Subject: A small fighting humanoid for schools and clubs

We sell teaching robots from a catalogue to schools, robot clubs and university labs. Our customers keep asking for a small servo-driven humanoid that can box, kick and fall over in front of a class, then get used again the next day. Please design one for us. We expect to build 500 a year.

Our lesson software addresses 17 powered joints, so the robot needs exactly 17. Club rules limit it to 360 mm standing height, 1.5 kg, and soles of 120 by 70 mm. An unloaded joint should swing 60 degrees in 0.2 s or less. Each arm, held out straight, must carry 0.1 kg steadily at its tip. The robot must squat slowly on both legs, stand on one, and also stand head down on its forearms with one toe on the floor, which is our demonstration piece.

It will be dropped and thrown. It must take a flat landing on one foot at three times its own weight, and the battery must stay in place at 30 g. It is used indoors, on dry wooden or vinyl floors.

The supply is 7.4 V lithium-ion, to suit the chargers that our customers have. One charge should give 15 minutes of light movement. A teacher must be able to change the battery between bouts with one screwdriver, without opening the body. Commands come by radio during a bout and through a cable in lessons. There must be a main switch that a teacher can reach, and it must survive a fall on the back.

We are a light sheet-metal shop. We can't make dedicated moulds or press dies for this product, and two people will assemble it with hand tools.

---

**What the knees allow**

The joints decide the scale, so I start with a servo. I want one bought servo at all 17 joints. A 45 g smart servo, the DRS-0101, gives 1.2 N m at stall on 7.4 V and turns at 361 degrees a second, so 60 degrees takes 60/361 = 0.17 s. I assume that it can hold a third of stall, 0.4 N m, for long. That is an estimate to test.

The worst steady load is a deep squat on two legs, with the weight a full thigh's length behind the knee. At the allowed 1.5 kg each leg carries 7.4 N, and a 62 mm thigh would need 0.46 N m, which is too much. At 1.22 kg it is 6 N x 62 mm = 0.37 N m. So I aim well below the mass limit. I also leave height unused: 20 mm more in both thigh and shin would nearly reach 360 mm, but then the knee needs 6 N x 82 mm = 0.49 N m.

**Spending seventeen joints**

Legs that also turn about the upright axis take six joints each. That leaves five, so the arms get two each and lose either the hook or the sideways lift. I give each leg five (hip roll, hip pitch, knee, ankle pitch, ankle roll), each arm three (shoulder pitch, shoulder roll, elbow), and the last one to the waist, which turns the whole trunk into a punch. The price is that the robot can't turn one foot alone.

Hip and ankle roll axes both lie 17.5 mm from the middle plane and 191 mm apart in height. An ankle roll of 9 degrees, all that the bracket allows outward, therefore moves the body 191 x sin 9 = 30 mm, right over the middle of a sole, which lies 30 mm out. On one leg the hip then holds 12 N x 17.5 mm = 0.21 N m, and a little more for the hanging leg.

The soles are 106 by 59 mm. Standing parallel they are only 1 mm apart, so slack in the gears can let them touch. One degree of hip roll opens 3 mm more, so the standing pose has to include it. So far the model is posed only in the forearm stand.

**Folded links round a plastic case**

Moulded links are ruled out by the tooling limit. Milled ones would suit the loads, but they ignore the shop's trade. I use aluminium 5052-H32, 1.2 mm thick, for every structural piece, laser cut, folded (all but the thigh plates) at an inside radius of 1.2 mm and anodised red. One gauge and one radius keep the brake set up the same way throughout.

The servo has M2 nuts at its corners, 39 by 18 mm apart, on sunk seats. Brackets grip it there with round ears. The output horn is 19 mm across with screws on a 14 mm circle, so stall puts 1200/(4 x 7) = 43 N on each of four screws. At fourteen joints a bought idler on the back of the case carries a second eye, 38 mm away over both discs, so side loads don't hang on the output shaft alone. At the chest a second arm would have to pass through the shells to reach the back of the case, so the waist and both shoulder pitch joints hang on the horn.

The links follow from this:

- The foot plate has four stiffening lips. Two flaps are lanced up from the sole to hold the roll servo.
- The ankle bracket and hip yoke are saddles: two lips hold one servo, two arms span the next.
- The shin is a channel. The thigh is two flat plates that tie hip and knee servos together.
- The upper arm is a small cross of sheet between two servo ends. The forearm is a channel whose flat web, 49 mm long, faces the floor in the forearm stand, bears on it near the tip and folds round the tip as a fist.

Arm strength: from the shoulder's pitch axis to the tip is 2.5 + 78 + 79.5 = 160 mm. The payload needs 0.98 N x 0.16 m = 0.16 N m, and the arm itself about 0.06, so 0.22 N m stands against 0.4.

**A chest that opens from behind**

Two shells clamp the shoulder servos between them. The waist servo hangs in a hat-shaped carrier on the floor. The breast plate closes the front. The back plate carries the controller, an FR4 board, and both slide out rearward together after four screws are removed and the arm leads are freed from their clips on the roof. Notches in the roof are open to the rear, so the arm plugs and radio slide out too. The radio's antenna stands above the roof, behind the head.

The main switch and the cable socket reach through windows in the back plate. The lever stands 4.5 mm proud, but the plate steps out by 6 mm on the right, so in a fall on the flat that step lands first.

The battery, a bought two-cell pack of 2.6 Ah, lies across the back of the pelvis between two tabs. A folded strap hooks in at the top and takes two screws below. At 30 g the 0.1 kg pack pulls with 30 N. Taken as a central load on a 40 mm span of the 11 mm strap, that is 30 x 40/4 = 300 N mm, or 114 MPa, below the sheet's yield of about 190.

**Leads through a turning waist**

Plain servos would send ten leads through the waist for the legs. Smart servos hang on a serial bus, so there are two, plus the battery lead. All three leave the chest in spiral wrap that is tied to the controller board, so no pull reaches the board's plugs. The nearest edge of the wrap's end is 60 mm from the waist axis, and the socket on the pack's end sweeps 57.

The bus plugs carry 2 A. A leg with all five servos at 0.4 N m takes about 5 x 0.9 = 4.5 A, so the controller measures each of the five chains and lowers its torque limits to keep 2 A r.m.s. over 10 s. That allows 4.5 A for about 2 s. Even light movement in all five at once, 5 x 0.45 = 2.25 A, is slightly over it, so this is the main limit on long leg work.

A black nylon clip holds four wires on each shin. It is printed from powder, since 1,000 a year don't justify a mould.

**Putting it together**

Each leg is built from the sole up. The lower chest shell is filled from above, then closed with front, roof and back. The pelvis is screwed to the waist horn, hips and legs are hung in it, and its back plate closes it. Arms follow, then the battery, and the arm leads are tied last. Most of it is screwdriver work, but the clinch nuts and standoffs need a small hand press, and the controller's sockets are soldered.

**Against the brief**

- 17 joints: met.
- Height 360 mm: met, 319 with straight legs.
- Mass 1.5 kg: met, 1.22.
- Soles 120 by 70 mm: met, 106 by 59.
- 60 degrees in 0.2 s: met, 0.17 unloaded.
- 0.1 kg at the tip: 0.22 N m against an assumed 0.4. To be tested, also with the arm out sideways, where the shoulder horn alone takes the tilt.
- Squat and one-leg stand: 0.37 N m at the knee is close to the assumed limit. To be tested for heat, and for the 2 A limit of the leg's plugs. On one leg the estimated 2.2 A uses up that limit in 2² x 10/2.2² = 8 s, so a longer stand is missed until the leg's chain gets a second power lead.
- Forearm stand: the head clears the floor by 18 mm. Holding it is to be tested.
- Landing at 36 N: flat on the sole, the ankle roll sees 36 x 12.5 mm = 0.45 N m. The waist horn sees up to 36 x 30 mm = 1.1 N m of tilt with no second bearing. To be tested. A landing on the toe, 54 mm ahead of the ankle, would overrun the servo. So would a flat one on a bent leg, with the load over 1200/36 = 33 mm from the knee's axis. Both stay open: ankle and knee need slipping clutches, which the model lacks.
- Falls, throws and use the next day: not shown. Repeated drops on all sides must show what bends or strips.
- Battery at 30 g: the strap's stress allows it, but the whole fixing, with its hook, is to be tested.
- 7.4 V lithium-ion: met for the voltage. Missed for the customers' chargers, whose plug isn't known: the buyer has to name it, so that a charging lead from it to the pack's socket can go in the box. The model doesn't have that lead.
- 15 minutes: 17 x 0.45 A = 7.7 A, and 2.6 Ah lasts 20 minutes. The current is an estimate, to be tested. In the legs, 2.25 A is more than the plugs carry for long, but that is about what one leg takes with the whole robot on it. Stepping from leg to leg, at an estimated 2.2 A loaded and 0.8 A in the air, comes to √((2.2² + 0.8²)/2) = 1.7 A r.m.s. against the plugs' 2 A. That is to be tested too.
- Battery change: met, with one plug and two screws. The leg leads loop behind the pack and must be pushed aside first.
- Radio and cable: the radio and the cable's socket are fitted. The cable itself has still to be added. Range to be tested.
- Main switch: reachable from behind, and 1.5 mm below the step. Met for a flat fall. A sharp object can still hit it, which a raised rim round its window would have to prevent.
- Dry indoor floors: the servos have no seals and need none here. The soles are anodised aluminium without pads, so their grip on vinyl is to be tested.
- No dedicated moulds or dies: met, as the sheet is laser cut and folded and the clip printed.
- Hand tools: to be tested, for the force that the clinch nuts need. Whether two people can build 500 a year depends on the hours per robot, still to be worked out.

There are no brakes, so the robot goes slack when switched off, and the switch is the only stop on the robot itself. A finger caught 20 mm from a stalled joint's axis takes 1.2/0.02 = 60 N, so the controller must also switch off all servos on a stop command by radio or cable, and when the link in use has been silent for 0.5 s. The robot then drops where it stands. Whatever sends the commands must therefore repeat the last one during a pause. Such a repeat mustn't wake a stopped robot, so the servos stay off until a separate start command comes. None of this stop logic is in the model yet. Once written, the switch-off, and that it lasts, is to be tested on both links before release.

design.py (build123d, millimetres) builds the pieces and their assembly, and ends with product, the parts list, where each made piece names the folder of its shop programs. Its other words: bodies: what moves as one, the first standing still; joins: how the copies of a body hold; joints: a tree, each at 0 in the pose drawn; flexible: thin and springy; cables: drawn only; order: each copy with the way it comes from, and how far; show: about six seconds of the product at work; yearly: how many are made in a year; spec: the ratings, loads, sizes and flows of such a product; drives: what moves each axis; tools: tool points with their payload; balances: it walks, flies, swims or balances. Part 1 of 2:

FILE: design.py
"""A 17-axis fighting humanoid of folded aluminium sheet and smart servos, standing on its forearms.

Each link has a frame of its own: x forward, y left and z up when the robot stands upright.
"""

import math
from collections import defaultdict, namedtuple

from build123d import *


# Sheet and screws
T = 1.2  # all red pieces
BEND_R = 1.2  # inside
BEND = T + BEND_R  # from an outer face to the start of its bend
RELIEF, RELIEF_PAST = 1.2, 0.6
M2, M2_CLEAR, M2_PITCH = 2, 2.2, 0.4
HEAD_D, HEAD_H = 3.2, 0.8  # JCIS 10-70 pan head
FRAME_SCREW, SHELL_SCREW, CLIP_SCREW, CASE_SCREW, BOARD_SCREW = 5, 4, 6, 4, 5  # lengths
HUB_SCREW_D, HUB_SCREW_L, HUB_PITCH, HUB_HEAD = 2.5, 8, 0.45, (5, 2.1)  # ISO 7045
HEX_FLATS, HEX_H = 4, 1.6  # ISO 4032 M2
CLINCH_HOLE, CLINCH_KNURL, CLINCH_SHANK, CLINCH_D, CLINCH_H = 3.6, 3.69, 0.8, 4.1, 1.65  # miniature self-clinching nut M2, 2.8 or more from an edge

# Servo: z is the output's axis, toward the horn; x runs along the case
CASE_L, CASE_W, CASE_H, CASE_R = 45, 24, 32, 3
NOSE = 10  # axis to the near end
TAIL = CASE_L - NOSE
FACE, SEAT, SEAM = 14, 12, 7  # from the middle plane
NUT_X, NUT_Y, NUT_DEPTH = (-7, 32), 9, 5
NUT_PITCH, NUT_MID = NUT_X[1] - NUT_X[0], sum(NUT_X) / 2
NUTS = [(x, y) for x in NUT_X for y in (-NUT_Y, NUT_Y)]
SEAT_R, EAR_R, EAR_ROOT, SKIRT = 3.3, 2.8, 0.6, 0.3  # skirt: gap between a bracket's edge and the case
CASE_SCREWS = [(x, s * y) for x, y in ((-1.7, 10.3), (20.5, 9.4), (26.8, 10.3)) for s in (-1, 1)]
SPAN, DISC_D, DISC_T = 38, 19, 4  # over both discs; the idler floats 0.2 on its bush
HALF, OUTER = SPAN / 2, SPAN / 2 + T
HUB_SEAT, SHAFT_D, SHAFT_END, BUSH_D = 16.6, 6, 7.5, 7
PCD_R, EYE_HOLE, EYE_R, SHIN_EYE_R = 7, 8.5, 9.5, 10
FOUR, SIX = (0, 90, 180, 270), (30, 90, 150, 210, 270, 330)
SOCKET_X, SOCKET_Y, SOCKET_FLOOR = 14.5, 5.3, 6.8

# Plugs and leads
PH_W, PH_T, PH_H, PH_FLOOR, PH_MATED, PH_PITCH, PH_POST = 9.9, 4.5, 6, 1.2, 8, 2, 0.5  # JST PH, four ways
MR_W, MR_T, MR_L, MR_DEPTH, MR_WALL, MR_MATED, MR_PITCH, MR_PIN, MR_TAIL = 11.5, 5.3, 9, 6.1, 0.6, 17, 3.5, 2, 4.2  # Amass MR30, three ways
GRIP, CRIMP_DEPTH, BUS_WIRE, PACK_WIRE, BUNCH_D = 0.05, 1.5, 1.2, 2.2, 3.5  # the wires are AWG 24 and AWG 16
GUIDE_T, GUIDE_W, GUIDE_REACH, GUIDE_TURN = 0.8, 4.2, 5.5, 120
POST_D, POST_H = 5, 10
TIE_W, TIE_T, TIE_HEAD_L, TIE_HEAD_W, TIE_HEAD_H = 2.5, 1, 5, 4.7, 3.6
LOOM_D, LOOM_BORE, LOOM_ENDS = 9, 7.4, (-3, 28)  # the sleeve; its ends are measured from its tie

# Skeleton
SHOULDER_Y, SHOULDER_DROP, YOKE_REACH, UPPER_ARM = 81, 2.5, 21, 78
WAIST_X, WAIST_Z = 15, -27
HIP_Y, HIP_Z, HIP_DROP = 17.5, -44, 34
KNEE_X, KNEE_Z, KNEE_TILT = -21.5, -58, 12
SHIN, ANKLE_DROP, SOLE = 62, 33.5, 17

# Limbs
TOE, HEEL, FOOT_HALF, FOOT_LIP, LIP_ENDS, TOE_HALF = 67, -39, 29.5, 6.2, (-28, 54), 19.5
HIP_BASE, HIP_NOTCH, ANKLE_BASE, ARM_HALF = 15, 12, 17, 9.6
SHIN_FRONT, SHIN_WEB, CLIP_Z, CLIP_X = 11.2, (-41, -16), -31, 5
FORE_TIP, FORE_KNUCKLE, FORE_WEB, KEYHOLE, KEYHOLE_D = -79.5, -73, (-71, -22), (0.3, -66), 8
YOKE_HALF = 13
CLIP_L, CLIP_W, CLIP_H, CLIP_GAP = 16, 5, 2.8, 1.5

# Pelvis and battery
PELVIS_HALF, PELVIS_LIP, PELVIS_FLANGE, FLANGE_SCREWS = 30, 5.5, 10, [(-22, -6.6), (22, -6.6)]
PACK_L, PACK_W, PACK_T, WRAP_T, PACK_Z, PACK_PLAY = 70, 38, 19.4, 0.3, -22.5, 0.6
PAD_L, PAD_W, PAD_T, PAD_SQUEEZED = 56, 25, 3, 2
STRAP_HALF, STRAP_SCREW_Z, STRAP_SCREW_Y = 5.5, -48.5, 3
SHIELD_HALF, SHIELD_TOP, FLARE_Z, FLARE_R = 12, -7, (-39, -22), 11
PACK_SOCKET_X = -34.8  # beside the end tab
TONGUE_HALF, BARB, BARB_T, HOOK_PLAY = 2.5, 3, 2.5, 0.3
STRAP_SCREWS = [(y, STRAP_SCREW_Z) for y in (-STRAP_SCREW_Y, STRAP_SCREW_Y)]
PACK_X, STRAP_X = -OUTER - PAD_SQUEEZED - PACK_T / 2, -OUTER - PAD_SQUEEZED - PACK_T
STRAP_TOP, STRAP_LOW = (PACK_Z + s * (PACK_W / 2 + PACK_PLAY + T / 2) for s in (1, -1))

# Chest
SHOULDER_SERVO_Y = SHOULDER_Y - YOKE_REACH - HALF
WALL = SHOULDER_SERVO_Y + SEAT  # inner face of the sides
CHEST_TOP, CHEST_FLOOR, CHEST_CHAMFER, SHELL_GAP = 21, -25.5, 5, 6.2
CHEST_FRONT, CHEST_NOSE, NOSE_HALF = 40, 56.5, 17.5
CHEST_BACK, BAY_BACK, BAY_Y = -28, -34, -10
TAB_HALF, TAB_END, FRONT_SCREW_X, BACK_SCREW_X, SHELL_SCREW_Z = 18.3, -18, 32, -21, 15.1
PANEL_PLAY = 0.5
PANEL_LOW, PANEL_HIGH = CHEST_FLOOR + T + PANEL_PLAY, CHEST_TOP - T - PANEL_PLAY
WAIST_SERVO_Z = WAIST_Z + HALF
CARRIER_HALF, CARRIER_FOOT, CARRIER_X = 18.2, 26, (0.5, 53.5)
CARRIER_SCREWS = [(x, y) for x in (5, 47) for y in (-23, 23)]
HEAD_X, HEAD_HALF, HEAD_TOP, HEAD_FOOT = (-9.5, 26), 20, 39.5, 28
HEAD_SCREWS = [(x, y) for x in (-4, 18) for y in (-24.8, 24.8)]
POST_X, POST_Y = -22, 48
POSTS = [(POST_X, y) for y in (-POST_Y, POST_Y)]
FLOOR_VENT, FLOOR_SLIT, FLOOR_HOLES, FLOOR_HOLE_D = (-26, -19, 43.5), -17.5, [(-16.5, y) for y in (-28, 28)], 6
BREAST_VENTS = [(-8, 6, 4), (3, 12, 3)]  # height, length and width
LOOM_NOTCH = (-12, 43)  # its front edge and its edge in the floor
ARM_NOTCH, RADIO_NOTCH = (-16, 12), (-14.5, 18)  # in the roof, open to the rear: front edge and width

# Controller: its x is the chest's y, its y the chest's z
BOARD_HALF, BOARD_LOW, BOARD_HIGH, BOARD_T, BOARD_R, BOARD_HOLE = 49, -22, 18, 1.6, 2, 2.7
STANDOFF_D, STANDOFF_HOLE, STANDOFF_HEX, STANDOFF_HEAD, STANDOFF_GROOVE, SHORT_STANDOFF = 4.2, 4.22, 4.8, 0.9, 0.35, 4  # self-clinching, M2.5
LONG_STANDOFF = SHORT_STANDOFF + CHEST_BACK - BAY_BACK
BOARD_X = CHEST_BACK + SHORT_STANDOFF
BOARD_FRONT = BOARD_X + BOARD_T
BOARD_HOLES = [(y, z) for y in (-29, 29) for z in (-17.5, 13)]
STANDOFFS = [(BAY_BACK if y < BAY_Y else CHEST_BACK, y, z) for y, z in BOARD_HOLES]
UPRIGHT_PORTS = {"right leg": (11.5, 11.5), "left leg": (21, 11.5), "chest": (-43, 1)}
ARM_PORT_Y, ARM_PORT_Z, EDGE_BACK = 38, 14, 1.6
EDGE_PORTS = {"right arm": (-ARM_PORT_Y, ARM_PORT_Z), "left arm": (ARM_PORT_Y, ARM_PORT_Z)}  # their mouths point up
PACK_PORT, MAIN_FUSE, RADIO_PORT = (-14, -13), (-20.2, -13), (-18, -2)
PACK_PORT_HOLE, FUSE_LEGS, FUSE_HOLE = 1.9, (3.4, 9.92), 1.78
RADIO_L, RADIO_W, RADIO_GAP, RADIO_PAD, RADIO_PAD_Z = 35, 15, 2.5, (12, 8), 13
SWITCH, COMPUTER_PORT, WINDOW_PLAY = (3, -1), (3, 11), 0.5  # on the board's back, through windows in the back plate
SWITCH_L, SWITCH_W, SWITCH_H, SWITCH_TRAVEL, LEVER_L, LEVER_W, LEVER_H = 8.6, 4.4, 4.5, 2, 2, 1.5, 4
SWITCH_PITCH, SWITCH_PEGS, SWITCH_HOLES = 2, 8.2, (0.8, 1.5)
BUZZER, LAMPS = (39.5, 10), [(43, -11), (43, -1)]
LOOM_TIE, LOOM_SLOPE, TIE_HOLE = (39, -9), 55, 3.2  # the loom slants down and outward, so that it leaves the chest outside the circle that the battery sweeps
TIE_HOLES = [(LOOM_TIE[0] + r * math.sin(math.radians(LOOM_SLOPE)), LOOM_TIE[1] + r * math.cos(math.radians(LOOM_SLOPE))) for r in (-(LOOM_D + TIE_T) / 2, (LOOM_D + TIE_T) / 2)]

LEAN, ROOT_HEIGHT, WAIST = 157.5, 65.6, -2
POSE = {"shoulder pitch": (-107, -103), "shoulder roll": (0, 0), "elbow": (-136.6, -137),
        "hip roll": (-1, -3.5), "hip pitch": (-114.2, -36), "knee": (-20.5, 28.5), "ankle pitch": (12.5, -20.5), "ankle roll": (1.3, 8)}
# Ranges of the left side, from the angles at which all frames are parallel (a straight leg has hip pitch -20 and knee 20); the right side's roll axes mirror them.
# The ankle rolls 9 outward until its case nears the bracket, which brings the weight over the middle of a sole.
WAIST_RANGE = (-90, 90)
RANGE = {"shoulder pitch": (-150, 150), "shoulder roll": (-10, 170), "elbow": (-140, 120),
         "hip roll": (-15, 90), "hip pitch": (-115, 75), "knee": (-25, 150), "ankle pitch": (-75, 75), "ankle roll": (-60, 9)}
CLEAR_FIRST = {"elbow": ("shoulder roll", 80), "hip pitch": ("hip roll", 15)}
STALL, RATED, SPEED = 1.2, 0.4, 361  # N m, N m (an estimate: a third of stall), degrees a second


# ---------------------------------------------------------------- sketches

def profile(*corners):
    """A face bounded like a belt round pulleys, anticlockwise: (x, y) is a corner, (x, y, r) a round about that centre, hollow if r < 0."""
    rounds = [(Vector(c[0], c[1]), c[2] if len(c) > 2 else 0) for c in corners]
    runs = []
    for (a, ra), (b, rb) in zip(rounds, rounds[1:] + rounds[:1]):
        straight = math.sqrt(round((b - a).length ** 2 - (rb - ra) ** 2, 9))
        heading = math.atan2((b - a).Y, (b - a).X) - math.atan2(rb - ra, straight)
        left = Vector(-math.sin(heading), math.cos(heading))
        runs.append((a - left * ra, b - left * rb, Vector(left.Y, -left.X)))
    with BuildSketch() as sketch:
        with BuildLine():
            for (start, end, way), (after, _, _) in zip(runs, runs[1:] + runs[:1]):
                if (end - start).length > 1e-6:
                    Line(start, end)
                if (after - end).length > 1e-6:
                    TangentArc(end, after, tangent=way)
        make_face()
    return sketch.sketch


def mirrored(*corners):
    """The corners of a right half, then those of the left half."""
    return [*corners, *[(-c[0], *c[1:]) for c in reversed(corners) if c[0]]]


def folded(*points):
    """The section of a strip that is bent at each inner point of its middle line."""
    path = [Vector(p) for p in points]
    ways = [(b - a).normalized() for a, b in zip(path, path[1:])]
    lefts = [Vector(-w.Y, w.X) for w in ways]
    right, left = [], []
    for point, before, after, n, m in zip(path[1:], ways, ways[1:], lefts, lefts[1:]):
        radius = math.copysign(BEND_R + T / 2, before.cross(after).Z)
        centre = point + (n + m) * (radius / (1 + n.dot(m)))
        right.append((centre.X, centre.Y, radius + T / 2))
        left.append((centre.X, centre.Y, T / 2 - radius))
    edge = lambda k, side: tuple(path[k] + lefts[k] * (side * T / 2))[:2]
    return profile(edge(0, -1), *right, edge(-1, -1), edge(-1, 1), *left[::-1], edge(0, 1))


def on_circle(angles, centre=(0, 0)):
    return [(centre[0] + PCD_R * math.cos(math.radians(a)), centre[1] + PCD_R * math.sin(math.radians(a))) for a in angles]


def holes(points, d=M2_CLEAR):
    with BuildSketch() as sketch:
        with Locations(*points):
            Circle(d / 2)
    return sketch.sketch


def eye(*centres, angles=FOUR):
    """The opening and the screw holes for a servo's disc."""
    return holes(centres, EYE_HOLE) + holes([p for c in centres for p in on_circle(angles, c)])


def eared_lip(half, foot, edge, nut, nut_half):
    """A lip that rises from foot to edge beside a servo's case, with an ear on the seat at each end."""
    flare = [(nut_half + EAR_R, foot + 1.5)] if half < nut_half + EAR_R - 0.01 else []
    corners = mirrored((half, foot), *flare, (nut_half, nut, EAR_R), (nut_half - EAR_R - EAR_ROOT, edge + EAR_ROOT, -EAR_ROOT))
    return profile(*corners) - holes([(-nut_half, nut), (nut_half, nut)])


def side_lip(base):
    """The lip for a servo's long side, on a base whose underside lies that far below the servo's axis."""
    return eared_lip(NUT_PITCH / 2 + EAR_R, BEND - base, -CASE_W / 2 - SKIRT, -NUT_Y, NUT_PITCH / 2)


def at_x(x):
    """Sketches in (y, z), extruded toward +x."""
    return Plane.YZ.offset(x)


def at_y(y):
    """Sketches in (x, z), extruded toward -y."""
    return Plane.XZ.offset(-y)


def at_z(z):
    return Plane.XY.offset(z)


def oblong(x0, x1, y0, y1):
    return profile((x0, y0), (x1, y0), (x1, y1), (x0, y1))


def tab(u0, u1, root, tip, r):
    """A tab with round corners at its tip, which may lie above or below its root."""
    inward = tip - math.copysign(r, tip - root)
    corners = [(u0, root), (u1, root), (u1 - r, inward, r), (u0 + r, inward, r)]
    return profile(*(corners if tip > root else corners[::-1]))


# ---------------------------------------------------------------- legs

def make_foot_plate():
    """Origin: on the leg's middle plane, at the height of the ankle's roll axis."""
    sole, knee, top = T / 2 - SOLE, BEND - SOLE, FOOT_LIP - SOLE
    flap_half, flap_root = NUT_PITCH / 2 + EAR_R, SEAT + BEND
    with BuildPart() as foot:
        with BuildSketch(at_z(-SOLE)):
            side, ends = FOOT_HALF - BEND, (HEEL + BEND, TOE - BEND)
            add(profile((LIP_ENDS[0], -side), (LIP_ENDS[1], -side), (ends[1], -TOE_HALF), (ends[1], TOE_HALF),
                        (LIP_ENDS[1], side), (LIP_ENDS[0], side), (ends[0], TOE_HALF), (ends[0], -TOE_HALF)))
            Rectangle(2 * flap_root, 2 * flap_half, mode=Mode.SUBTRACT)  # the window that the flaps come from
            with GridLocations(0, 2 * flap_half + RELIEF, 1, 2):
                Rectangle(2 * (flap_root + RELIEF_PAST), RELIEF, mode=Mode.SUBTRACT)
        extrude(amount=T)
        for s in (-1, 1):
            rim, flap = s * (FOOT_HALF - T / 2), s * (SEAT + T / 2)
            with BuildSketch(at_x(LIP_ENDS[0])):
                add(folded((s * side, sole), (rim, sole), (rim, knee)))
            extrude(amount=LIP_ENDS[1] - LIP_ENDS[0])
            with BuildSketch(at_y(rim + T / 2)):
                add(tab(*LIP_ENDS, knee, top, 3.5))
            extrude(amount=T)
            with BuildSketch(at_y(flap_half)):
                add(folded((s * flap_root, sole), (flap, sole), (flap, knee)))
            extrude(amount=2 * flap_half)
            with BuildSketch(at_x(flap - T / 2)):
                add(side_lip(SOLE))
            extrude(amount=T)
        for root, rim in zip(ends, (HEEL + T / 2, TOE - T / 2)):
            with BuildSketch(at_y(TOE_HALF)):
                add(folded((root, sole), (rim, sole), (rim, knee)))
            extrude(amount=2 * TOE_HALF)
            with BuildSketch(at_x(rim - T / 2)):
                add(tab(-TOE_HALF, TOE_HALF, knee, top, 2.5))
            extrude(amount=T)
    return foot.part


def saddle(base, drop, offset):
    """Holds one servo by its long side and spans the discs of the next, which lies crosswise below. Origin: the middle of the upper servo."""
    level, half, root = T / 2 - base, NUT_PITCH / 2 + EAR_R, OUTER - BEND
    flat, shoulder = SEAT - BEND_R, -base - BEND_R
    with BuildPart() as bracket:
        with BuildSketch(at_x(-half)):
            add(folded((-SEAT - T / 2, BEND - base), (-SEAT - T / 2, level), (SEAT + T / 2, level), (SEAT + T / 2, BEND - base)))
        extrude(amount=2 * half)
        with BuildSketch(at_z(-base)):
            for s in (-1, 1):
                add(oblong(*sorted((s * (root - RELIEF_PAST), s * half)), -flat, flat))
        extrude(amount=T, mode=Mode.SUBTRACT)
        with BuildSketch(at_y(ARM_HALF)):
            add(folded((-HALF - T / 2, shoulder), (-HALF - T / 2, level), (HALF + T / 2, level), (HALF + T / 2, shoulder)))
        extrude(amount=2 * ARM_HALF)
        with BuildSketch(at_y(-SEAT), at_y(SEAT + T)):
            add(side_lip(base))
        extrude(amount=T)
        with BuildSketch(at_x(HALF), at_x(-OUTER)):
            neck = [(ARM_HALF, shoulder - 2.5)] if offset else []
            add(profile((ARM_HALF, shoulder), (-ARM_HALF, shoulder), (offset, -drop, EYE_R), *neck))
            add(eye((offset, -drop)), mode=Mode.SUBTRACT)
        extrude(amount=T)
    return bracket.part


def make_ankle_bracket():
    return saddle(ANKLE_BASE, ANKLE_DROP, NUT_MID)


def make_hip_yoke():
    with BuildPart() as yoke:
        add(saddle(HIP_BASE, HIP_DROP, 0))
        with BuildSketch(at_z(-HIP_BASE)):  # between the ears the lips are too low to be bent
            with GridLocations(0, 2 * SEAT + T, 1, 2):
                Rectangle(2 * HIP_NOTCH, T + 2 * BEND_R)
        extrude(amount=HIP_BASE, mode=Mode.SUBTRACT)
    return yoke.part


def make_shin():
    """Origin: the knee."""
    edge, web, cheek = SHIN_FRONT - BEND, SHIN_FRONT - T / 2, HALF + T / 2
    with BuildPart() as shin:
        with BuildSketch(at_y(-HALF), at_y(OUTER)):
            add(profile((0, 0, SHIN_EYE_R), (-19.5, -12.5, -12), (0.5, -36.5, 15), (0, -SHIN, SHIN_EYE_R), (edge, SHIN_WEB[0]), (edge, SHIN_WEB[1])))
            add(eye((0, 0), (0, -SHIN)), mode=Mode.SUBTRACT)
            add(holes([(-CLIP_X, CLIP_Z), (CLIP_X, CLIP_Z)]), mode=Mode.SUBTRACT)  # for the clip's peg and screw
        extrude(amount=T)
        with BuildSketch(at_z(SHIN_WEB[0])):
            add(folded((edge, -cheek), (web, -cheek), (web, cheek), (edge, cheek)))
        extrude(amount=SHIN_WEB[1] - SHIN_WEB[0])
    return shin.part


def by_knee(x, y):
    """A point given along and across the knee servo, in the thigh's (x, z)."""
    c, s = math.cos(math.radians(KNEE_TILT)), math.sin(math.radians(KNEE_TILT))
    return KNEE_X + x * c - y * s, KNEE_Z + x * s + y * c


KNEE_NUTS = [by_knee(x, NUT_Y) for x in NUT_X]
HIP_NUTS = [(y, -NUT_X[1]) for y in (NUT_Y, -NUT_Y)]


def make_thigh_plate():
    """Origin: the hip's pitch axis."""
    inset, side, end = EAR_R + EAR_ROOT, CASE_W / 2 + SKIRT - EAR_ROOT, EAR_ROOT - TAIL - SKIRT
    with BuildPart() as plate:
        with BuildSketch():
            add(profile((*KNEE_NUTS[0], EAR_R), (*by_knee(NUT_X[0] + inset, side), -EAR_ROOT), (*by_knee(NUT_X[1] - inset, side), -EAR_ROOT), (*KNEE_NUTS[1], EAR_R),
                        (*HIP_NUTS[0], EAR_R), (NUT_Y - inset, end, -EAR_ROOT), (inset - NUT_Y, end, -EAR_ROOT), (*HIP_NUTS[1], EAR_R), (*by_knee(-7.6, 13.2), 2.2)))
            add(holes(KNEE_NUTS + HIP_NUTS), mode=Mode.SUBTRACT)
            add(holes([by_knee(x, 15.3) for x in (7.5, 13.5)]), mode=Mode.SUBTRACT)  # for a cable tie
        extrude(amount=T)
    return plate.part


def make_lead_clip():
    """Bridges four wires on the shin; a peg keeps it from turning about its screw."""
    with BuildPart() as clip:
        with BuildSketch():
            RectangleRounded(CLIP_L, CLIP_W, 1.2)
        extrude(amount=CLIP_H)
        Box(2 * CLIP_X - 4.4, CLIP_W, 2 * CLIP_GAP, mode=Mode.SUBTRACT)
        with Locations((-CLIP_X, 0, 0)):
            Cylinder(0.9, T, align=(Align.CENTER, Align.CENTER, Align.MAX))
        with Locations((CLIP_X, 0, CLIP_H)):
            Hole(M2_CLEAR / 2)
    return clip.part


# ---------------------------------------------------------------- arms

def make_shoulder_yoke():
    """Origin: the roll axis; the base, toward +y, lies on the pitch horn."""
    root, base, arm = YOKE_REACH - BEND, YOKE_REACH - T / 2, HALF + T / 2
    with BuildPart() as yoke:
        with BuildSketch(at_z(SHOULDER_DROP)):
            add(folded((-arm, root), (-arm, base), (arm, base), (arm, root)))
        extrude(amount=YOKE_HALF, both=True)
        with BuildSketch(at_x(HALF), at_x(-OUTER)):
            add(profile((0, 0, EYE_R), (root, SHOULDER_DROP - YOKE_HALF), (root, SHOULDER_DROP + YOKE_HALF)))
            add(eye((0, 0)), mode=Mode.SUBTRACT)
        extrude(amount=T)
        with BuildSketch(at_y(YOKE_REACH)):
            add(eye((0, SHOULDER_DROP)))
        extrude(amount=T, mode=Mode.SUBTRACT)
    return yoke.part


def make_upper_arm_link():
    """A cross between two servo ends: two lips up to the roll servo, two down to the elbow servo."""
    flat, root, lip = SEAT - BEND_R, T / 2 + BEND_R, SEAT + T / 2
    half, nut = flat - 1, UPPER_ARM / 2 - NUT_X[1]
    ears = eared_lip(half, root, UPPER_ARM / 2 - TAIL - SKIRT, nut, NUT_Y)
    with BuildPart() as link:
        with BuildSketch():
            Rectangle(2 * flat, 2 * flat)
            with GridLocations(2 * flat, 2 * flat, 2, 2):
                Circle(flat - half, mode=Mode.SUBTRACT)
        extrude(amount=T / 2, both=True)
        with BuildSketch(at_y(half)):
            add(folded((-lip, root), (-lip, 0), (lip, 0), (lip, root)))
        extrude(amount=2 * half)
        with BuildSketch(at_x(-half)):
            add(folded((-lip, -root), (-lip, 0), (lip, 0), (lip, -root)))
        extrude(amount=2 * half)
        with BuildSketch(at_x(SEAT), at_x(-SEAT - T)):
            add(ears)
        extrude(amount=T)
        with BuildSketch(at_y(-SEAT), at_y(SEAT + T)):
            add(ears, rotation=180)
        extrude(amount=T)
    return link.part


def make_forearm():
    """Origin: the elbow."""
    root, web, cheek = BEND - EYE_R, T / 2 - EYE_R, HALF + T / 2
    with BuildPart() as forearm:
        with BuildSketch(at_y(-HALF), at_y(OUTER)):
            relief = [(-EYE_R, FORE_WEB[1] + RELIEF), (root + RELIEF_PAST, FORE_WEB[1] + RELIEF), (root + RELIEF_PAST, FORE_WEB[1]), (root, FORE_WEB[1])]  # a notch ends each bend
            add(profile((0, 0, EYE_R), *relief, (root, FORE_KNUCKLE - 1.7), (0, FORE_TIP), (5.5, FORE_TIP + 2, 2), (7, -70.8, 2), (2.5, -68.8), (2.5, -66.9),
                        (8.2, -64.7, 2.2), (8.3, -59.8, 3), (15.5, -52.5, -7), (9, -35, 8)))
            add(holes([KEYHOLE], KEYHOLE_D), mode=Mode.SUBTRACT)
            add(eye((0, 0)), mode=Mode.SUBTRACT)
        extrude(amount=T)
        with BuildSketch(at_z(FORE_WEB[0])):
            add(folded((root, -cheek), (web, -cheek), (web, cheek), (root, cheek)))
        extrude(amount=FORE_WEB[1] - FORE_WEB[0])
        with BuildSketch(at_y(OUTER - BEND)):
            add(folded((web, FORE_WEB[0]), (web, FORE_KNUCKLE + 0.3), (0, FORE_TIP + T / 2), (6.5, FORE_TIP + T / 2)))
        extrude(amount=2 * (OUTER - BEND))
    return forearm.part


# ---------------------------------------------------------------- pelvis

HIP_EYES = [(-HIP_Y, HIP_Z), (HIP_Y, HIP_Z)]


def make_pelvis():
    """Origin: the face of the waist horn."""
    level, front, back, side = -T / 2, HALF + T / 2, T / 2 - HALF, PELVIS_HALF - T / 2
    ends, flat = (BEND - HALF, OUTER - BEND), PELVIS_HALF - BEND
    half = flat - 1
    with BuildPart() as pelvis:
        with BuildSketch(at_z(-T)):
            add(oblong(*ends, -flat, flat))
            add(holes([(x, y) for x in ends for y in (-flat, flat)], 2 * (flat - half)), mode=Mode.SUBTRACT)
        extrude(amount=T)
        with BuildSketch(at_y(half)):
            add(folded((back, -PELVIS_FLANGE), (back, level), (front, level), (front, -BEND)))
        extrude(amount=2 * half)
        with BuildSketch(at_x(ends[0] + 1)):
            add(folded((-side, -PELVIS_LIP), (-side, level), (side, level), (side, -PELVIS_LIP)))
        extrude(amount=ends[1] - ends[0] - 2)
        with BuildSketch(at_x(HALF)):
            add(profile(*mirrored((0, HIP_Z - 8, -3), (HIP_Y, HIP_Z, EYE_R), (PELVIS_HALF - 8, HIP_Z + 7, 8), (PELVIS_HALF, -BEND - 1.5), (half, -BEND))))
            add(eye(*HIP_EYES), mode=Mode.SUBTRACT)
        extrude(amount=T)
        with BuildSketch():
            add(holes([(0, 0)], 6) + holes(on_circle(SIX)))
        extrude(amount=-T, mode=Mode.SUBTRACT)
        with BuildSketch(at_x(-HALF)):
            add(holes(FLANGE_SCREWS, CLINCH_HOLE))
        extrude(amount=T, mode=Mode.SUBTRACT)
        with BuildSketch(at_x(-HALF)):  # room for the strap's hook
            Rectangle(2 * (TONGUE_HALF + BARB + 1), 2 * (BEND + RELIEF))
        extrude(amount=BEND + RELIEF, mode=Mode.SUBTRACT)
    return pelvis.part


def make_pelvis_back_plate():
    """Carries the idlers of both hips, and the battery between its two tabs."""
    plate, cheek = -HALF - T / 2, PACK_L / 2 + PACK_PLAY + T / 2
    root, low, high = cheek - T / 2 - BEND_R, PACK_Z - 7, PACK_Z + 13
    with BuildPart() as back:
        with BuildSketch(at_x(-OUTER)):
            add(profile(*mirrored((HIP_Y, HIP_Z, EYE_R), (root - 6, HIP_Z + 8, 6), (root - 6, -6.1, 6))))
            add(eye(*HIP_EYES) + holes(FLANGE_SCREWS), mode=Mode.SUBTRACT)
            add(holes(STRAP_SCREWS, CLINCH_HOLE), mode=Mode.SUBTRACT)
            with Locations((-BARB / 2, STRAP_TOP)):
                Rectangle(2 * (TONGUE_HALF + HOOK_PLAY) + BARB, T + 2 * HOOK_PLAY, mode=Mode.SUBTRACT)
        extrude(amount=T)
        with BuildSketch(at_z(low)):
            add(folded((-HALF - BEND, -cheek), (plate, -cheek), (plate, -root)))
            add(folded((-HALF - BEND, cheek), (plate, cheek), (plate, root)))
        extrude(amount=high - low)
        with BuildSketch(at_y(cheek + T / 2), at_y(T / 2 - cheek)):
            add(tab(low, high, HALF + BEND, 28.5, 4), rotation=90)
        extrude(amount=T)
    return back.part


def make_battery_strap():
    """Its tongue passes the back plate's slot and is slid to the left to hook behind it; two screws in the foot keep it there."""
    foot, outside, behind = -OUTER - T / 2, STRAP_X - T / 2, HOOK_PLAY - HALF
    with BuildPart() as strap:
        with BuildSketch(at_y(STRAP_HALF)):
            add(folded((foot, STRAP_SCREW_Z - 3.5), (foot, STRAP_LOW), (outside, STRAP_LOW), (outside, STRAP_TOP), (-OUTER - HOOK_PLAY, STRAP_TOP)))
        extrude(amount=2 * STRAP_HALF)
        with BuildSketch(at_z(STRAP_TOP - T / 2)):  # the hook
            add(oblong(-OUTER - 1, behind + BARB_T, -TONGUE_HALF, TONGUE_HALF))
            add(profile((behind, TONGUE_HALF), (behind + BARB_T, TONGUE_HALF), (behind + BARB_T, TONGUE_HALF + BARB), (behind + 0.5, TONGUE_HALF + BARB), (behind, TONGUE_HALF + BARB - 1)))
        extrude(amount=T)
        with BuildSketch(at_x(outside - T / 2)):
            flare = [(STRAP_HALF, FLARE_Z[0]), (STRAP_HALF + FLARE_R, FLARE_Z[0], -FLARE_R), (SHIELD_HALF - FLARE_R, FLARE_Z[1], FLARE_R)]
            add(profile(*mirrored(*flare, (SHIELD_HALF - 2, SHIELD_TOP - 2, 2))))  # widens into a shield for the pack
        extrude(amount=T)
        with BuildSketch(at_x(-OUTER - T)):
            add(holes(STRAP_SCREWS))
        extrude(amount=T, mode=Mode.SUBTRACT)
    return strap.part


# ---------------------------------------------------------------- chest

SIDE_ROOT, SIDE_BACK, SIDE = CHEST_TOP - BEND, BAY_BACK + 1, WALL + T / 2


def shell_side():
    """The upper shell's side from its bend down to the seam, with the window and ears for the shoulder servo."""
    window, inset = CASE_W / 2 + SKIRT - EAR_ROOT, EAR_R + EAR_ROOT
    outline = profile((CHEST_FRONT, SIDE_ROOT), (SIDE_BACK, SIDE_ROOT), (SIDE_BACK + 2, SHELL_GAP + 2, 2), (NUT_X[0], NUT_Y, EAR_R), (NUT_X[0] + inset, window, -EAR_ROOT),
                      (NUT_X[1] - inset, window, -EAR_ROOT), (NUT_X[1], NUT_Y, EAR_R), (CHEST_FRONT, SHELL_GAP))
    return outline - holes([(x, NUT_Y) for x in NUT_X] + [(x, SHELL_SCREW_Z) for x in (FRONT_SCREW_X, BACK_SCREW_X)])


def on_facet(y):
    """The outer face of the breast plate's slanted facet, at that distance from the middle."""
    return CHEST_FRONT + (CHEST_NOSE - CHEST_FRONT) * (WALL - y) / (WALL - NOSE_HALF)


def nose(half):
    """The floor or roof ahead of the sides."""
    return profile((CHEST_FRONT, -half), (on_facet(half), -half), (CHEST_NOSE, -NOSE_HALF), (CHEST_NOSE, NOSE_HALF), (on_facet(half), half), (CHEST_FRONT, half))


def slot(centre, x, y):
    with BuildSketch() as sketch:
        with Locations(centre):
            RectangleRounded(x, y, 1.2)
    return sketch.sketch


def roof_notch(y, front, width):
    return slot((SIDE_BACK, y), 2 * (front - SIDE_BACK), width)


def make_lower_chest_shell():
    """The loom leaves by the open corner at the left rear, and slides out of it with the back plate."""
    floor, knee = CHEST_FLOOR + T / 2, SIDE - CHEST_CHAMFER
    flat, finger = knee - 1.5, -TAB_HALF
    over_knee = lambda inner, up: profile((-inner, floor - T), (-inner, floor + 2 * T), (T - knee - up, floor + up + T), (-T - knee - up, floor + up - T), (-T - knee - up, floor - T))
    with BuildPart() as shell:
        with BuildSketch(at_x(SIDE_BACK)):
            add(folded((-SIDE, -SIDE_ROOT), (-SIDE, floor + CHEST_CHAMFER), (-knee, floor), (knee, floor), (SIDE, floor + CHEST_CHAMFER), (SIDE, -SIDE_ROOT)))
        extrude(amount=CHEST_FRONT - SIDE_BACK)
        with BuildSketch(at_y(-WALL), at_y(WALL + T)):
            add(mirror(shell_side(), Plane.XZ, mode=Mode.PRIVATE))
        extrude(amount=T)
        extrude(at_z(CHEST_FLOOR) * nose(flat), amount=T, dir=(0, 0, 1))
        with BuildSketch(at_z(CHEST_FLOOR)):
            add(oblong(SIDE_BACK, CHEST_BACK, BAY_Y + T / 2, LOOM_NOTCH[1]))
            add(holes([(WAIST_X, 0)], DISC_D + 2) + holes(CARRIER_SCREWS) + holes(FLOOR_HOLES, FLOOR_HOLE_D))
        extrude(amount=T, mode=Mode.SUBTRACT)
        with BuildSketch(at_y(WALL + T)):
            add(profile((SIDE_BACK, CHEST_FLOOR), (LOOM_NOTCH[0], CHEST_FLOOR), (LOOM_NOTCH[0], finger), (SIDE_BACK + 3, finger + 3, -3), (SIDE_BACK, finger + 4), (SIDE_BACK - 1, finger + 4)))
        extrude(amount=WALL + T - LOOM_NOTCH[1], mode=Mode.SUBTRACT)
        with BuildSketch(at_x(FLOOR_VENT[0])):  # a vent in the right rear corner, and a slit along the bend
            add(over_knee(FLOOR_VENT[2], 1.5))
        extrude(amount=FLOOR_VENT[1] - FLOOR_VENT[0], mode=Mode.SUBTRACT)
        with BuildSketch(at_x(SIDE_BACK)):
            add(over_knee(knee - 0.8, 0.6))
        extrude(amount=FLOOR_SLIT - SIDE_BACK, mode=Mode.SUBTRACT)
    return shell.part


def make_upper_chest_shell():
    """The arms' plugs and the radio stand in notches of the roof, and slide out of them with the back plate."""
    roof = CHEST_TOP - T / 2
    with BuildPart() as shell:
        with BuildSketch(at_x(SIDE_BACK)):
            add(folded((-SIDE, SIDE_ROOT), (-SIDE, roof), (SIDE, roof), (SIDE, SIDE_ROOT)))
        extrude(amount=CHEST_FRONT - SIDE_BACK)
        with BuildSketch(at_y(-WALL), at_y(WALL + T)):
            add(shell_side())
        extrude(amount=T)
        extrude(at_z(CHEST_TOP - T) * nose(WALL - BEND), amount=T, dir=(0, 0, 1))
        with BuildSketch(at_z(CHEST_TOP - T)):
            add(holes(HEAD_SCREWS, CLINCH_HOLE) + holes(POSTS))
            add(roof_notch(-ARM_PORT_Y, *ARM_NOTCH) + roof_notch(ARM_PORT_Y, *ARM_NOTCH) + roof_notch(RADIO_PORT[0], *RADIO_NOTCH))
        extrude(amount=T, mode=Mode.SUBTRACT)
    return shell.part


def make_breast_plate():
    """Three facets; a fork at each side reaches inside the shells, past the shoulder servo."""
    inner = WALL - T / 2
    corner, tip = (CHEST_FRONT - 0.4, inner), (CHEST_NOSE - T / 2, NOSE_HALF - 0.1)
    right = lambda p: (p[0], -p[1])
    slant, run = (Vector(tip) - Vector(corner)).normalized(), (Vector(tip) - Vector(corner)).length
    fork = (FRONT_SCREW_X - 3.5, inner)
    with BuildPart() as plate:
        with BuildSketch(at_z(PANEL_LOW)):
            add(folded(fork, corner, tip, right(tip), right(corner), right(fork)))
        extrude(amount=PANEL_HIGH - PANEL_LOW)
        with BuildSketch(Plane(Vector(corner), x_dir=slant, z_dir=(slant.Y, -slant.X, 0))):
            add(profile((-4, PANEL_LOW), (8, PANEL_LOW), (2.5, -TAB_HALF), (-4, -TAB_HALF)) + oblong(-4, 3.5, TAB_HALF, PANEL_HIGH))
            for z, length, width in BREAST_VENTS:
                with Locations((run - 6, z)):
                    SlotOverall(length, width, rotation=90)
        extrude(amount=3, both=True, mode=Mode.SUBTRACT)
        with BuildSketch(at_y(WALL)):
            add(oblong(fork[0], CHEST_FRONT, PANEL_LOW, -TAB_HALF) + oblong(fork[0], CHEST_FRONT, TAB_HALF, PANEL_HIGH))
            add(oblong(fork[0], TAIL + SKIRT, -CASE_W / 2 - SKIRT, CASE_W / 2 + SKIRT))
            add(holes([(FRONT_SCREW_X, s * SHELL_SCREW_Z) for s in (-1, 1)], CLINCH_HOLE))
        extrude(amount=T, mode=Mode.SUBTRACT)
        split(bisect_by=Plane.XZ, keep=Keep.BOTTOM)
        mirror(about=Plane.XZ)
    return plate.part


def make_back_plate():
    """Carries the controller, and slides out backward with it; in a fall, the raised bay on the right lands before the switch's lever."""
    inner, back, bay = WALL - T / 2, CHEST_BACK + T / 2, BAY_BACK + T / 2
    with BuildPart() as plate:
        with BuildSketch(at_z(PANEL_LOW)):
            add(folded((TAB_END, inner), (back, inner), (back, BAY_Y), (bay, BAY_Y), (bay, -inner), (TAB_END, -inner)))
        extrude(amount=PANEL_HIGH - PANEL_LOW)
        with BuildSketch(at_x(BAY_BACK)):
            for s in (-1, 1):
                add(profile(*[(s * y, z) for y, z in ((WALL - 7.5, PANEL_LOW), (WALL, PANEL_LOW), (WALL, -TAB_HALF), (WALL - 3, -TAB_HALF))][::s]))
                add(oblong(*sorted((s * (WALL - 3), s * WALL)), TAB_HALF, PANEL_HIGH))
            add(holes(BOARD_HOLES, STANDOFF_HOLE))
            add(slot(SWITCH, SWITCH_W + 2 * WINDOW_PLAY, SWITCH_L + 2 * WINDOW_PLAY) + slot(COMPUTER_PORT, PH_T + 2 * WINDOW_PLAY, PH_W + 2 * WINDOW_PLAY))
            with Locations(BUZZER), GridLocations(5, 2.5, 2, 4):
                Circle(0.65)
            with Locations(*LAMPS):
                SlotOverall(5.5, 3, rotation=90)
        extrude(amount=TAB_END - BAY_BACK, mode=Mode.SUBTRACT)
        with BuildSketch(at_y(WALL)):
            add(holes([(BACK_SCREW_X, s * SHELL_SCREW_Z) for s in (-1, 1)], CLINCH_HOLE))
        extrude(amount=2 * WALL, mode=Mode.SUBTRACT)
        with BuildSketch(*[Plane(at, x_dir=(0, 1, 0), z_dir=(1, 0, 0)) for at in STANDOFFS]):  # the standoffs' heads press these seats for themselves
            RegularPolygon(STANDOFF_HEX / 2, 6, major_radius=False)
        extrude(amount=STANDOFF_HEAD, mode=Mode.SUBTRACT)
    return plate.part


def make_waist_carrier():
    top, foot, leg = WAIST_SERVO_Z + SEAT + T / 2, CHEST_FLOOR + 1.5 * T, CARRIER_HALF - T / 2
    nuts = [(WAIST_X + x, y) for x, y in NUTS]
    with BuildPart() as carrier:
        with BuildSketch(at_x(CARRIER_X[0])):
            add(folded((-CARRIER_FOOT, foot), (-leg, foot), (-leg, top), (leg, top), (leg, foot), (CARRIER_FOOT, foot)))
        extrude(amount=CARRIER_X[1] - CARRIER_X[0])
        with BuildSketch(at_z(top - T / 2)):
            with Locations((WAIST_X + NUT_MID, 0)):
                Rectangle(CASE_L + 2 * SKIRT, CASE_W + 2 * SKIRT)
            with Locations(*[(x + math.copysign(EAR_R, x - WAIST_X), y + math.copysign(EAR_R, y)) for x, y in nuts]):
                RectangleRounded(4 * EAR_R, 4 * EAR_R, EAR_R, mode=Mode.SUBTRACT)
            add(holes(nuts))
        extrude(amount=T, mode=Mode.SUBTRACT)
        with BuildSketch(at_z(foot - T / 2)):
            add(holes(CARRIER_SCREWS, CLINCH_HOLE))
            for s in (-1, 1):
                add(profile(*[(x, s * y) for x, y in ((CARRIER_X[1], CARRIER_HALF + 2), (CARRIER_X[1], CARRIER_FOOT), (CARRIER_X[1] - 3, CARRIER_FOOT))][::s]))
        extrude(amount=T, mode=Mode.SUBTRACT)
    return carrier.part


def make_head():
    foot, side, top = CHEST_TOP + T / 2, HEAD_HALF - T / 2, HEAD_TOP - T / 2
    face, half = HEAD_X[1] + 2.5, HEAD_HALF - BEND - 0.6
    with BuildPart() as head:
        with BuildSketch(at_x(HEAD_X[0])):
            add(folded((-HEAD_FOOT, foot), (-side, foot), (-side, top), (side, top), (side, foot), (HEAD_FOOT, foot)))
        extrude(amount=HEAD_X[1] - HEAD_X[0])
        with BuildSketch(at_y(half)):
            add(folded((HEAD_X[1], top), (face, top), (face + 5, CHEST_TOP + 1)))  # the face
        extrude(amount=2 * half)
        with BuildSketch(Plane((face, 0, top), x_dir=(0, 1, 0), z_dir=(top - CHEST_TOP - 1, 0, 5))):
            with Locations((0, -8)):
                SlotOverall(24, 4)  # visor
        extrude(amount=T, both=True, mode=Mode.SUBTRACT)
        with BuildSketch(at_z(CHEST_TOP)):
            add(holes(HEAD_SCREWS))
        extrude(amount=T, mode=Mode.SUBTRACT)
    return head.part


def make_controller_board():
    with BuildPart() as board:
        with BuildSketch():
            with Locations((0, (BOARD_LOW + BOARD_HIGH) / 2)):
                RectangleRounded(2 * BOARD_HALF, BOARD_HIGH - BOARD_LOW, BOARD_R)
            add(holes(BOARD_HOLES, BOARD_HOLE) + holes(TIE_HOLES, TIE_HOLE), mode=Mode.SUBTRACT)
            for at, pitches, counts, d in ((PACK_PORT, (0, MR_PITCH), (1, 3), PACK_PORT_HOLE), (MAIN_FUSE, FUSE_LEGS, (2, 2), FUSE_HOLE),
                                           (SWITCH, (0, SWITCH_PITCH), (1, 3), SWITCH_HOLES[0]), (SWITCH, (0, SWITCH_PEGS), (1, 2), SWITCH_HOLES[1])):
                with Locations(at), GridLocations(*pitches, *counts):
                    Circle(d / 2, mode=Mode.SUBTRACT)
        extrude(amount=BOARD_T)
    return board.part


# ---------------------------------------------------------------- bought pieces

def turned(*points):
    """A round piece from its (r, z) outline."""
    with BuildPart() as piece:
        with BuildSketch(Plane.XZ):
            add(profile(*points))
        revolve(axis=Axis.Z)
    return piece.part


def pan_screw(d, length, head_d, head_h):
    with BuildPart() as screw:
        add(turned((0, -length), (0.38 * d, -length), (d / 2, 0.12 * d - length), (d / 2, 0), (head_d / 2, 0), (head_d / 2, 0.5 * head_h), (0.33 * head_d, head_h), (0, head_h)))
        with BuildSketch(at_z(head_h)):
            Rectangle(0.55 * head_d, 0.14 * head_d)
            Rectangle(0.14 * head_d, 0.55 * head_d)
        extrude(amount=-0.7 * head_h, mode=Mode.SUBTRACT)
    return screw.part


def make_frame_screw():
    return pan_screw(M2, FRAME_SCREW, HEAD_D, HEAD_H)


def make_shell_screw():
    return pan_screw(M2, SHELL_SCREW, HEAD_D, HEAD_H)


def make_clip_screw():
    return pan_screw(M2, CLIP_SCREW, HEAD_D, HEAD_H)


def make_clip_nut():
    with BuildPart() as nut:
        with BuildSketch():
            RegularPolygon(HEX_FLATS / 2, 6, major_radius=False)
            Circle(M2 / 2, mode=Mode.SUBTRACT)
        extrude(amount=HEX_H)
    return nut.part


def make_clinch_nut():
    """Its knurl sinks into the sheet, which flows into an undercut; the shank is drawn plain and a little over the hole"""
    return turned((M2 / 2, -CLINCH_SHANK), (CLINCH_KNURL / 2, -CLINCH_SHANK), (CLINCH_KNURL / 2, 0), (CLINCH_D / 2, 0), (CLINCH_D / 2, CLINCH_H), (M2 / 2, CLINCH_H))


def make_servo_case_screw():
    return pan_screw(M2, CASE_SCREW, HEAD_D, HEAD_H)


def make_hub_screw():
    return pan_screw(HUB_SCREW_D, HUB_SCREW_L, *HUB_HEAD)


def make_board_screw():
    return pan_screw(HUB_SCREW_D, BOARD_SCREW, *HUB_HEAD)


def make_servo_case():
    """Motor, four spur stages of 266:1, potentiometer and control board lie inside."""
    middle, back = CASE_L / 2 - NOSE, Plane.XY.offset(-FACE)
    with BuildPart() as case:
        with BuildSketch():
            with Locations((middle, 0)):
                RectangleRounded(CASE_L, CASE_W, CASE_R)
        extrude(amount=FACE, both=True)
        with BuildSketch(at_z(SEAM), at_z(-SEAM)):  # seams of the three shells
            with Locations((middle, 0)):
                Rectangle(CASE_L, CASE_W)
                RectangleRounded(CASE_L - 0.4, CASE_W - 0.4, CASE_R - 0.2, mode=Mode.SUBTRACT)
        extrude(amount=0.12, both=True, mode=Mode.SUBTRACT)
        with BuildSketch(at_z(SEAT), back):
            with Locations(*[(x + math.copysign(SEAT_R, x), y + math.copysign(SEAT_R, y)) for x, y in NUTS]):
                RectangleRounded(4 * SEAT_R, 4 * SEAT_R, SEAT_R)
        extrude(amount=FACE - SEAT, mode=Mode.SUBTRACT)
        with BuildSketch(at_z(FACE)):  # gear cover
            add(oblong(4, 28.6, -11.5, 11.5))
        with BuildSketch(at_z(CASE_H / 2)):
            add(oblong(5, 27, -9, 9))
        loft()
        with BuildSketch(at_z(FACE)):
            Circle(DISC_D / 2 + 0.6)
            Circle(5.5, mode=Mode.SUBTRACT)
        extrude(amount=CASE_H / 2 - FACE, mode=Mode.SUBTRACT)
        with BuildSketch(at_z(HALF - DISC_T - 0.2)):
            Circle(5.5)
        extrude(amount=DISC_T, mode=Mode.SUBTRACT)
        with BuildSketch(at_z(FACE)):
            Circle(5.5)
        extrude(amount=HALF - DISC_T - 0.2 - FACE)
        with BuildSketch(back):  # motor cover
            add(slot((25.5, 0), 12, 13))
        extrude(amount=FACE - CASE_H / 2)
        with BuildSketch(back):  # wells for the two sockets
            with Locations((SOCKET_X, -SOCKET_Y), (SOCKET_X, SOCKET_Y)):
                Rectangle(PH_T, PH_W)
        extrude(amount=FACE - SOCKET_FLOOR, mode=Mode.SUBTRACT)
        with Locations((-NOSE, 0, -10.3)):  # lamp window
            Box(0.6, 5, 4.5, mode=Mode.SUBTRACT)
        with Locations((22.5, 0, CASE_H / 2)):  # over a gear pin
            Hole(1.2, 0.3)
        with Locations((0, 0, HALF)):
            Hole(SHAFT_D / 2 + 0.03, HALF - SHAFT_END)
        with BuildSketch(back):
            add(holes(CASE_SCREWS, HEAD_D + 0.4))
        extrude(amount=HEAD_H, mode=Mode.SUBTRACT)
        for points, d, z, depth in ((CASE_SCREWS, M2, HEAD_H - FACE, CASE_SCREW + 1), ([(0, 0)], HUB_SCREW_D, -FACE, 7), (NUTS, M2, -SEAT, NUT_DEPTH), (NUTS, M2, SEAT - NUT_DEPTH, NUT_DEPTH)):
            with BuildSketch(at_z(z)):
                add(holes(points, d))
            extrude(amount=depth, mode=Mode.SUBTRACT)
    return case.part


def make_servo_horn():
    """The horn and the splined output shaft that it sits on, drawn as one"""
    under = HALF - DISC_T
    with BuildPart() as horn:
        add(turned((HUB_SCREW_D / 2, SHAFT_END), (SHAFT_D / 2, SHAFT_END), (SHAFT_D / 2, under), (DISC_D / 2, under), (DISC_D / 2, HALF - 0.4), (DISC_D / 2 - 0.4, HALF),
                   (2.7, HALF), (2.7, HUB_SEAT), (HUB_SCREW_D / 2, HUB_SEAT)))
        with BuildSketch(at_z(under)):
            add(holes(on_circle({*FOUR, *SIX}), M2))
        extrude(amount=DISC_T, mode=Mode.SUBTRACT)
    return horn.part


def make_idler():
    """Drawn on the horn's side; it is fitted turned over."""
    under, bore = HALF - DISC_T, BUSH_D / 2 + 0.05
    with BuildPart() as idler:
        add(turned((bore, FACE + 0.1), (5, FACE + 0.1), (5, under), (DISC_D / 2, under), (DISC_D / 2, HALF - 0.4), (DISC_D / 2 - 0.4, HALF), (4.3, HALF), (4.3, 17.7), (bore, 17.7)))
        with BuildSketch(at_z(under)):
            add(holes(on_circle(FOUR), M2))
        extrude(amount=DISC_T, mode=Mode.SUBTRACT)
    return idler.part


def make_idler_bush():
    return turned((1.35, FACE), (BUSH_D / 2, FACE), (BUSH_D / 2, 17.8), (4.2, 17.8), (4.2, HALF - 0.1), (2.7, HALF - 0.1), (2.7, HUB_SEAT), (1.35, HUB_SEAT))


def plug_nose():
    """The key on its side lets it in one way only."""
    return oblong(0.6 - PH_W / 2, PH_W / 2 - 0.6, 0.5 - PH_T / 2, PH_T / 2 - 0.8) + oblong(-1.5, 1.5, 0, PH_T / 2 - 0.3)


def contacts(count, pitch, width, depth):
    with BuildSketch() as sketch:
        with GridLocations(pitch, 0, count, 1):
            Rectangle(width, depth)
    return sketch.sketch


def bus_socket(back):
    with BuildPart() as socket:
        with BuildSketch(at_z(-back)):
            Rectangle(PH_W, PH_T)
        extrude(amount=back + PH_H)
        with BuildSketch(at_z(PH_FLOOR)):
            add(plug_nose())
        extrude(amount=PH_H, mode=Mode.SUBTRACT)
        with BuildSketch(at_z(PH_FLOOR)):
            add(contacts(4, PH_PITCH, PH_POST, PH_POST))
        extrude(amount=3.5)
    return socket.part


def make_servo_socket():
    return bus_socket(0)


def make_upright_socket():
    return bus_socket(0)


def make_edge_socket():
    return bus_socket(EDGE_BACK)


def make_bus_plug():
    """Drawn as it sits in its socket."""
    with BuildPart() as plug:
        with BuildSketch(at_z(PH_FLOOR)):
            add(plug_nose())
        extrude(amount=PH_H - PH_FLOOR)
        with BuildSketch(at_z(PH_H)):
            Rectangle(PH_W - 0.1, PH_T)
        extrude(amount=PH_MATED - PH_H)
        with BuildSketch(at_z(PH_FLOOR)):
            add(contacts(4, PH_PITCH, PH_POST - GRIP, PH_POST - GRIP))
        extrude(amount=4, mode=Mode.SUBTRACT)
        with BuildSketch(at_z(PH_MATED)):
            add(contacts(4, PH_PITCH, 1.6, 3.2))
        extrude(amount=-CRIMP_DEPTH, mode=Mode.SUBTRACT)
    return plug.part


def power_section(less=0):
    """Round at one end and square at the other, so that the plug goes in one way only."""
    half, r = MR_W / 2 - less, MR_T / 2 - less
    return profile((-half, -r), (half - r, 0, r), (-half, r))


def power_socket():
    """The pins lie deep in a shroud that no finger enters; its solder tails are left off"""
    with BuildPart() as socket:
        with BuildSketch():
            RectangleRounded(MR_W, MR_T, MR_WALL)
        extrude(amount=MR_L)
        with BuildSketch(at_z(MR_L)):
            add(power_section(MR_WALL))
        extrude(amount=-MR_DEPTH, mode=Mode.SUBTRACT)
        with Locations((0, 0, MR_L - MR_DEPTH)), GridLocations(MR_PITCH, 0, 3, 1):
            Cylinder(MR_PIN / 2, MR_DEPTH - 1, align=(Align.CENTER, Align.CENTER, Align.MIN))
    return socket.part

def make_battery_socket():
    return power_socket()


def make_pack_socket():
    return power_socket()


def make_battery_plug():
    """Drawn as it sits in its socket."""
    with BuildPart() as plug:
        with BuildSketch(at_z(MR_L)):
            add(power_section())
        extrude(amount=MR_MATED - MR_L)
        with BuildSketch(at_z(MR_L)):
            add(power_section(MR_WALL + GRIP))
            with GridLocations(MR_PITCH, 0, 3, 1):
                Circle((MR_PIN - GRIP) / 2, mode=Mode.SUBTRACT)
        extrude(amount=-MR_DEPTH)
        with Locations((0, 0, MR_MATED)), GridLocations(MR_PITCH, 0, 3, 1):  # solder cups
            Hole(1.5, CRIMP_DEPTH)
    return plug.part


def make_switch_body():
    """A slide switch in a folded steel frame; the lever runs along x."""
    with BuildPart() as body:
        Box(SWITCH_L - 0.4, SWITCH_W - 0.4, SWITCH_H, align=(Align.CENTER, Align.CENTER, Align.MIN))
        with Locations((0, 0, SWITCH_H)):
            Box(SWITCH_L, SWITCH_W, SWITCH_H - 0.8, align=(Align.CENTER, Align.CENTER, Align.MAX))
            Box(LEVER_L + SWITCH_TRAVEL + 0.2, LEVER_W + 0.2, 2, mode=Mode.SUBTRACT)
        with Locations((0, 0, -1.2)), GridLocations(SWITCH_PITCH, 0, 3, 1):
            Box(0.6, 0.4, 4)
        with Locations((0, 0, -1)), GridLocations(SWITCH_PEGS, 0, 2, 1):
            Box(0.3, 1.1, 4)
    return body.part


def make_switch_lever():
    """Drawn switched on."""
    with BuildPart() as lever:
        with Locations((-SWITCH_TRAVEL / 2, 0, SWITCH_H + LEVER_H)):
            Box(LEVER_L, LEVER_W, LEVER_H + 0.95, align=(Align.CENTER, Align.CENTER, Align.MAX))
    return lever.part


def make_radio_module():
    """Stands on its four-pin header; the printed antenna at its far end reaches out above the roof, clear of the controller's planes."""
    with BuildPart() as radio:
        with BuildSketch():
            Rectangle(2.5, 10.2)
        extrude(amount=RADIO_GAP)
        with BuildSketch(at_z(RADIO_GAP)):
            add(oblong(2 - RADIO_L, 2, -RADIO_W / 2, RADIO_W / 2))
        extrude(amount=1.2)
        with BuildSketch(at_z(RADIO_GAP + 1.2)):
            add(oblong(3 - RADIO_L, -5, 1 - RADIO_W / 2, RADIO_W / 2 - 1))
        extrude(amount=2)
    return radio.part


def make_radio_pad():
    """Sticks the radio to the controller at its middle; drawn free."""
    with BuildPart() as pad:
        with BuildSketch():
            Rectangle(*RADIO_PAD)
        extrude(amount=PAD_T)
    return pad.part


def make_lead_guide():
    """A P-clip; one screw holds its foot, on a disc of a hip or on a post."""
    bore, outer = BUNCH_D / 2, BUNCH_D / 2 + GUIDE_T
    with BuildPart() as guide:
        with BuildSketch():
            add(profile((0, 0, GUIDE_W / 2), (GUIDE_REACH, -GUIDE_W / 2), (GUIDE_REACH, GUIDE_W / 2)))
            Circle(M2_CLEAR / 2, mode=Mode.SUBTRACT)
        extrude(amount=GUIDE_T)
        with BuildSketch(at_y(GUIDE_W / 2)):
            with Locations((GUIDE_REACH, outer)):
                Circle(outer)
                Rectangle(2, outer, align=(Align.CENTER, Align.MAX))
                Circle(bore, mode=Mode.SUBTRACT)
        extrude(amount=GUIDE_W)
    return guide.part


def spacer(bore, d, length):
    return turned((bore / 2, 0), (d / 2, 0), (d / 2, length), (bore / 2, length))


def make_lead_post():
    return spacer(M2, POST_D, POST_H)


def tie_head(at):
    with BuildPart() as head:
        with Locations(at):
            Box(TIE_HEAD_L, TIE_HEAD_W, TIE_HEAD_H)
            fillet(head.edges().filter_by(Axis.Z), TIE_HEAD_L / 5)
            fillet(head.faces().sort_by(Axis.Z)[0].edges(), TIE_T / 3)
            Box(TIE_T * 2, TIE_W + 0.6, TIE_HEAD_H, mode=Mode.SUBTRACT)  # the slot for the tail
            Box(TIE_T, TIE_W, TIE_HEAD_H)  # the tail, cut flush
    return head.part


def make_cable_tie():
    """Drawn round a lead that runs along y."""
    r = BUNCH_D / 2
    with BuildPart() as tie:
        add(tie_head((-r - TIE_T / 2, 0, -r - TIE_HEAD_H / 2)))
        with BuildSketch(Plane.XZ):
            add(profile((0, 0, r + TIE_T), (-r - TIE_T, -r - TIE_T)) - profile((0, 0, r), (-r, -r)))
        extrude(amount=TIE_W / 2, both=True)
    return tie.part


def make_loom_tie():
    """Passes two holes in the controller and lashes the loom to it, so that no pull reaches the plugs"""
    r, behind = LOOM_D / 2, -LOOM_D / 2 - BOARD_T
    with BuildPart() as tie:
        with BuildSketch(Plane.XZ):
            add(profile((0, 0, r + TIE_T), (-r, behind, TIE_T), (r, behind, TIE_T)) - profile((0, 0, r), (-r, behind), (r, behind)))
        extrude(amount=TIE_W / 2, both=True)
        add(tie_head((0, 0, 0)).moved(Location((r + (TIE_T + TIE_HEAD_H) / 2, 0, TIE_HEAD_L / 2 - r), (0, -90, 0))))
    return tie.part


def make_loom_sleeve():
    """Spiral wrap round the leads of the legs and the battery, where they pass the shell's edges; drawn as a tube"""
    return spacer(LOOM_BORE, LOOM_D, LOOM_ENDS[1] - LOOM_ENDS[0])


def clinch_standoff(length):
    """The hexagon sinks flush into the sheet and drives its metal into the groove, which then bears some 500 N against a plug's 30; the filled groove is drawn open"""
    bore, r, groove = HUB_SCREW_D / 2, STANDOFF_D / 2, STANDOFF_HEAD + STANDOFF_GROOVE
    with BuildPart() as standoff:
        with BuildSketch():
            RegularPolygon(STANDOFF_HEX / 2, 6, major_radius=False)
            Circle(bore, mode=Mode.SUBTRACT)
        extrude(amount=STANDOFF_HEAD)
        add(turned((bore, STANDOFF_HEAD), (r - 0.2, STANDOFF_HEAD), (r - 0.2, groove), (r, groove), (r, length - 0.2), (r - 0.2, length), (bore, length)))
    return standoff.part


def make_short_standoff():
    return clinch_standoff(SHORT_STANDOFF)


def make_long_standoff():
    return clinch_standoff(LONG_STANDOFF)


def make_battery_pad():
    """Keeps the screw heads off the cells and presses the pack into the strap; drawn free, and squeezed by a third."""
    with BuildPart() as pad:
        with BuildSketch():
            Rectangle(PAD_L, PAD_W)
        extrude(amount=PAD_T)
    return pad.part


def pack_body(less):
    with BuildPart() as body:
        with BuildSketch():
            SlotOverall(PACK_W - 2 * less, PACK_T - 2 * less)
        extrude(amount=PACK_L / 2 - less, both=True)
        fillet(body.edges().filter_by(lambda e: abs(e.center().Z) > 1), 2.5 - less)
    return body.part


def make_battery_cells():
    """Two 18650 cells in series with their protection board, between black end insulators."""
    return pack_body(WRAP_T)
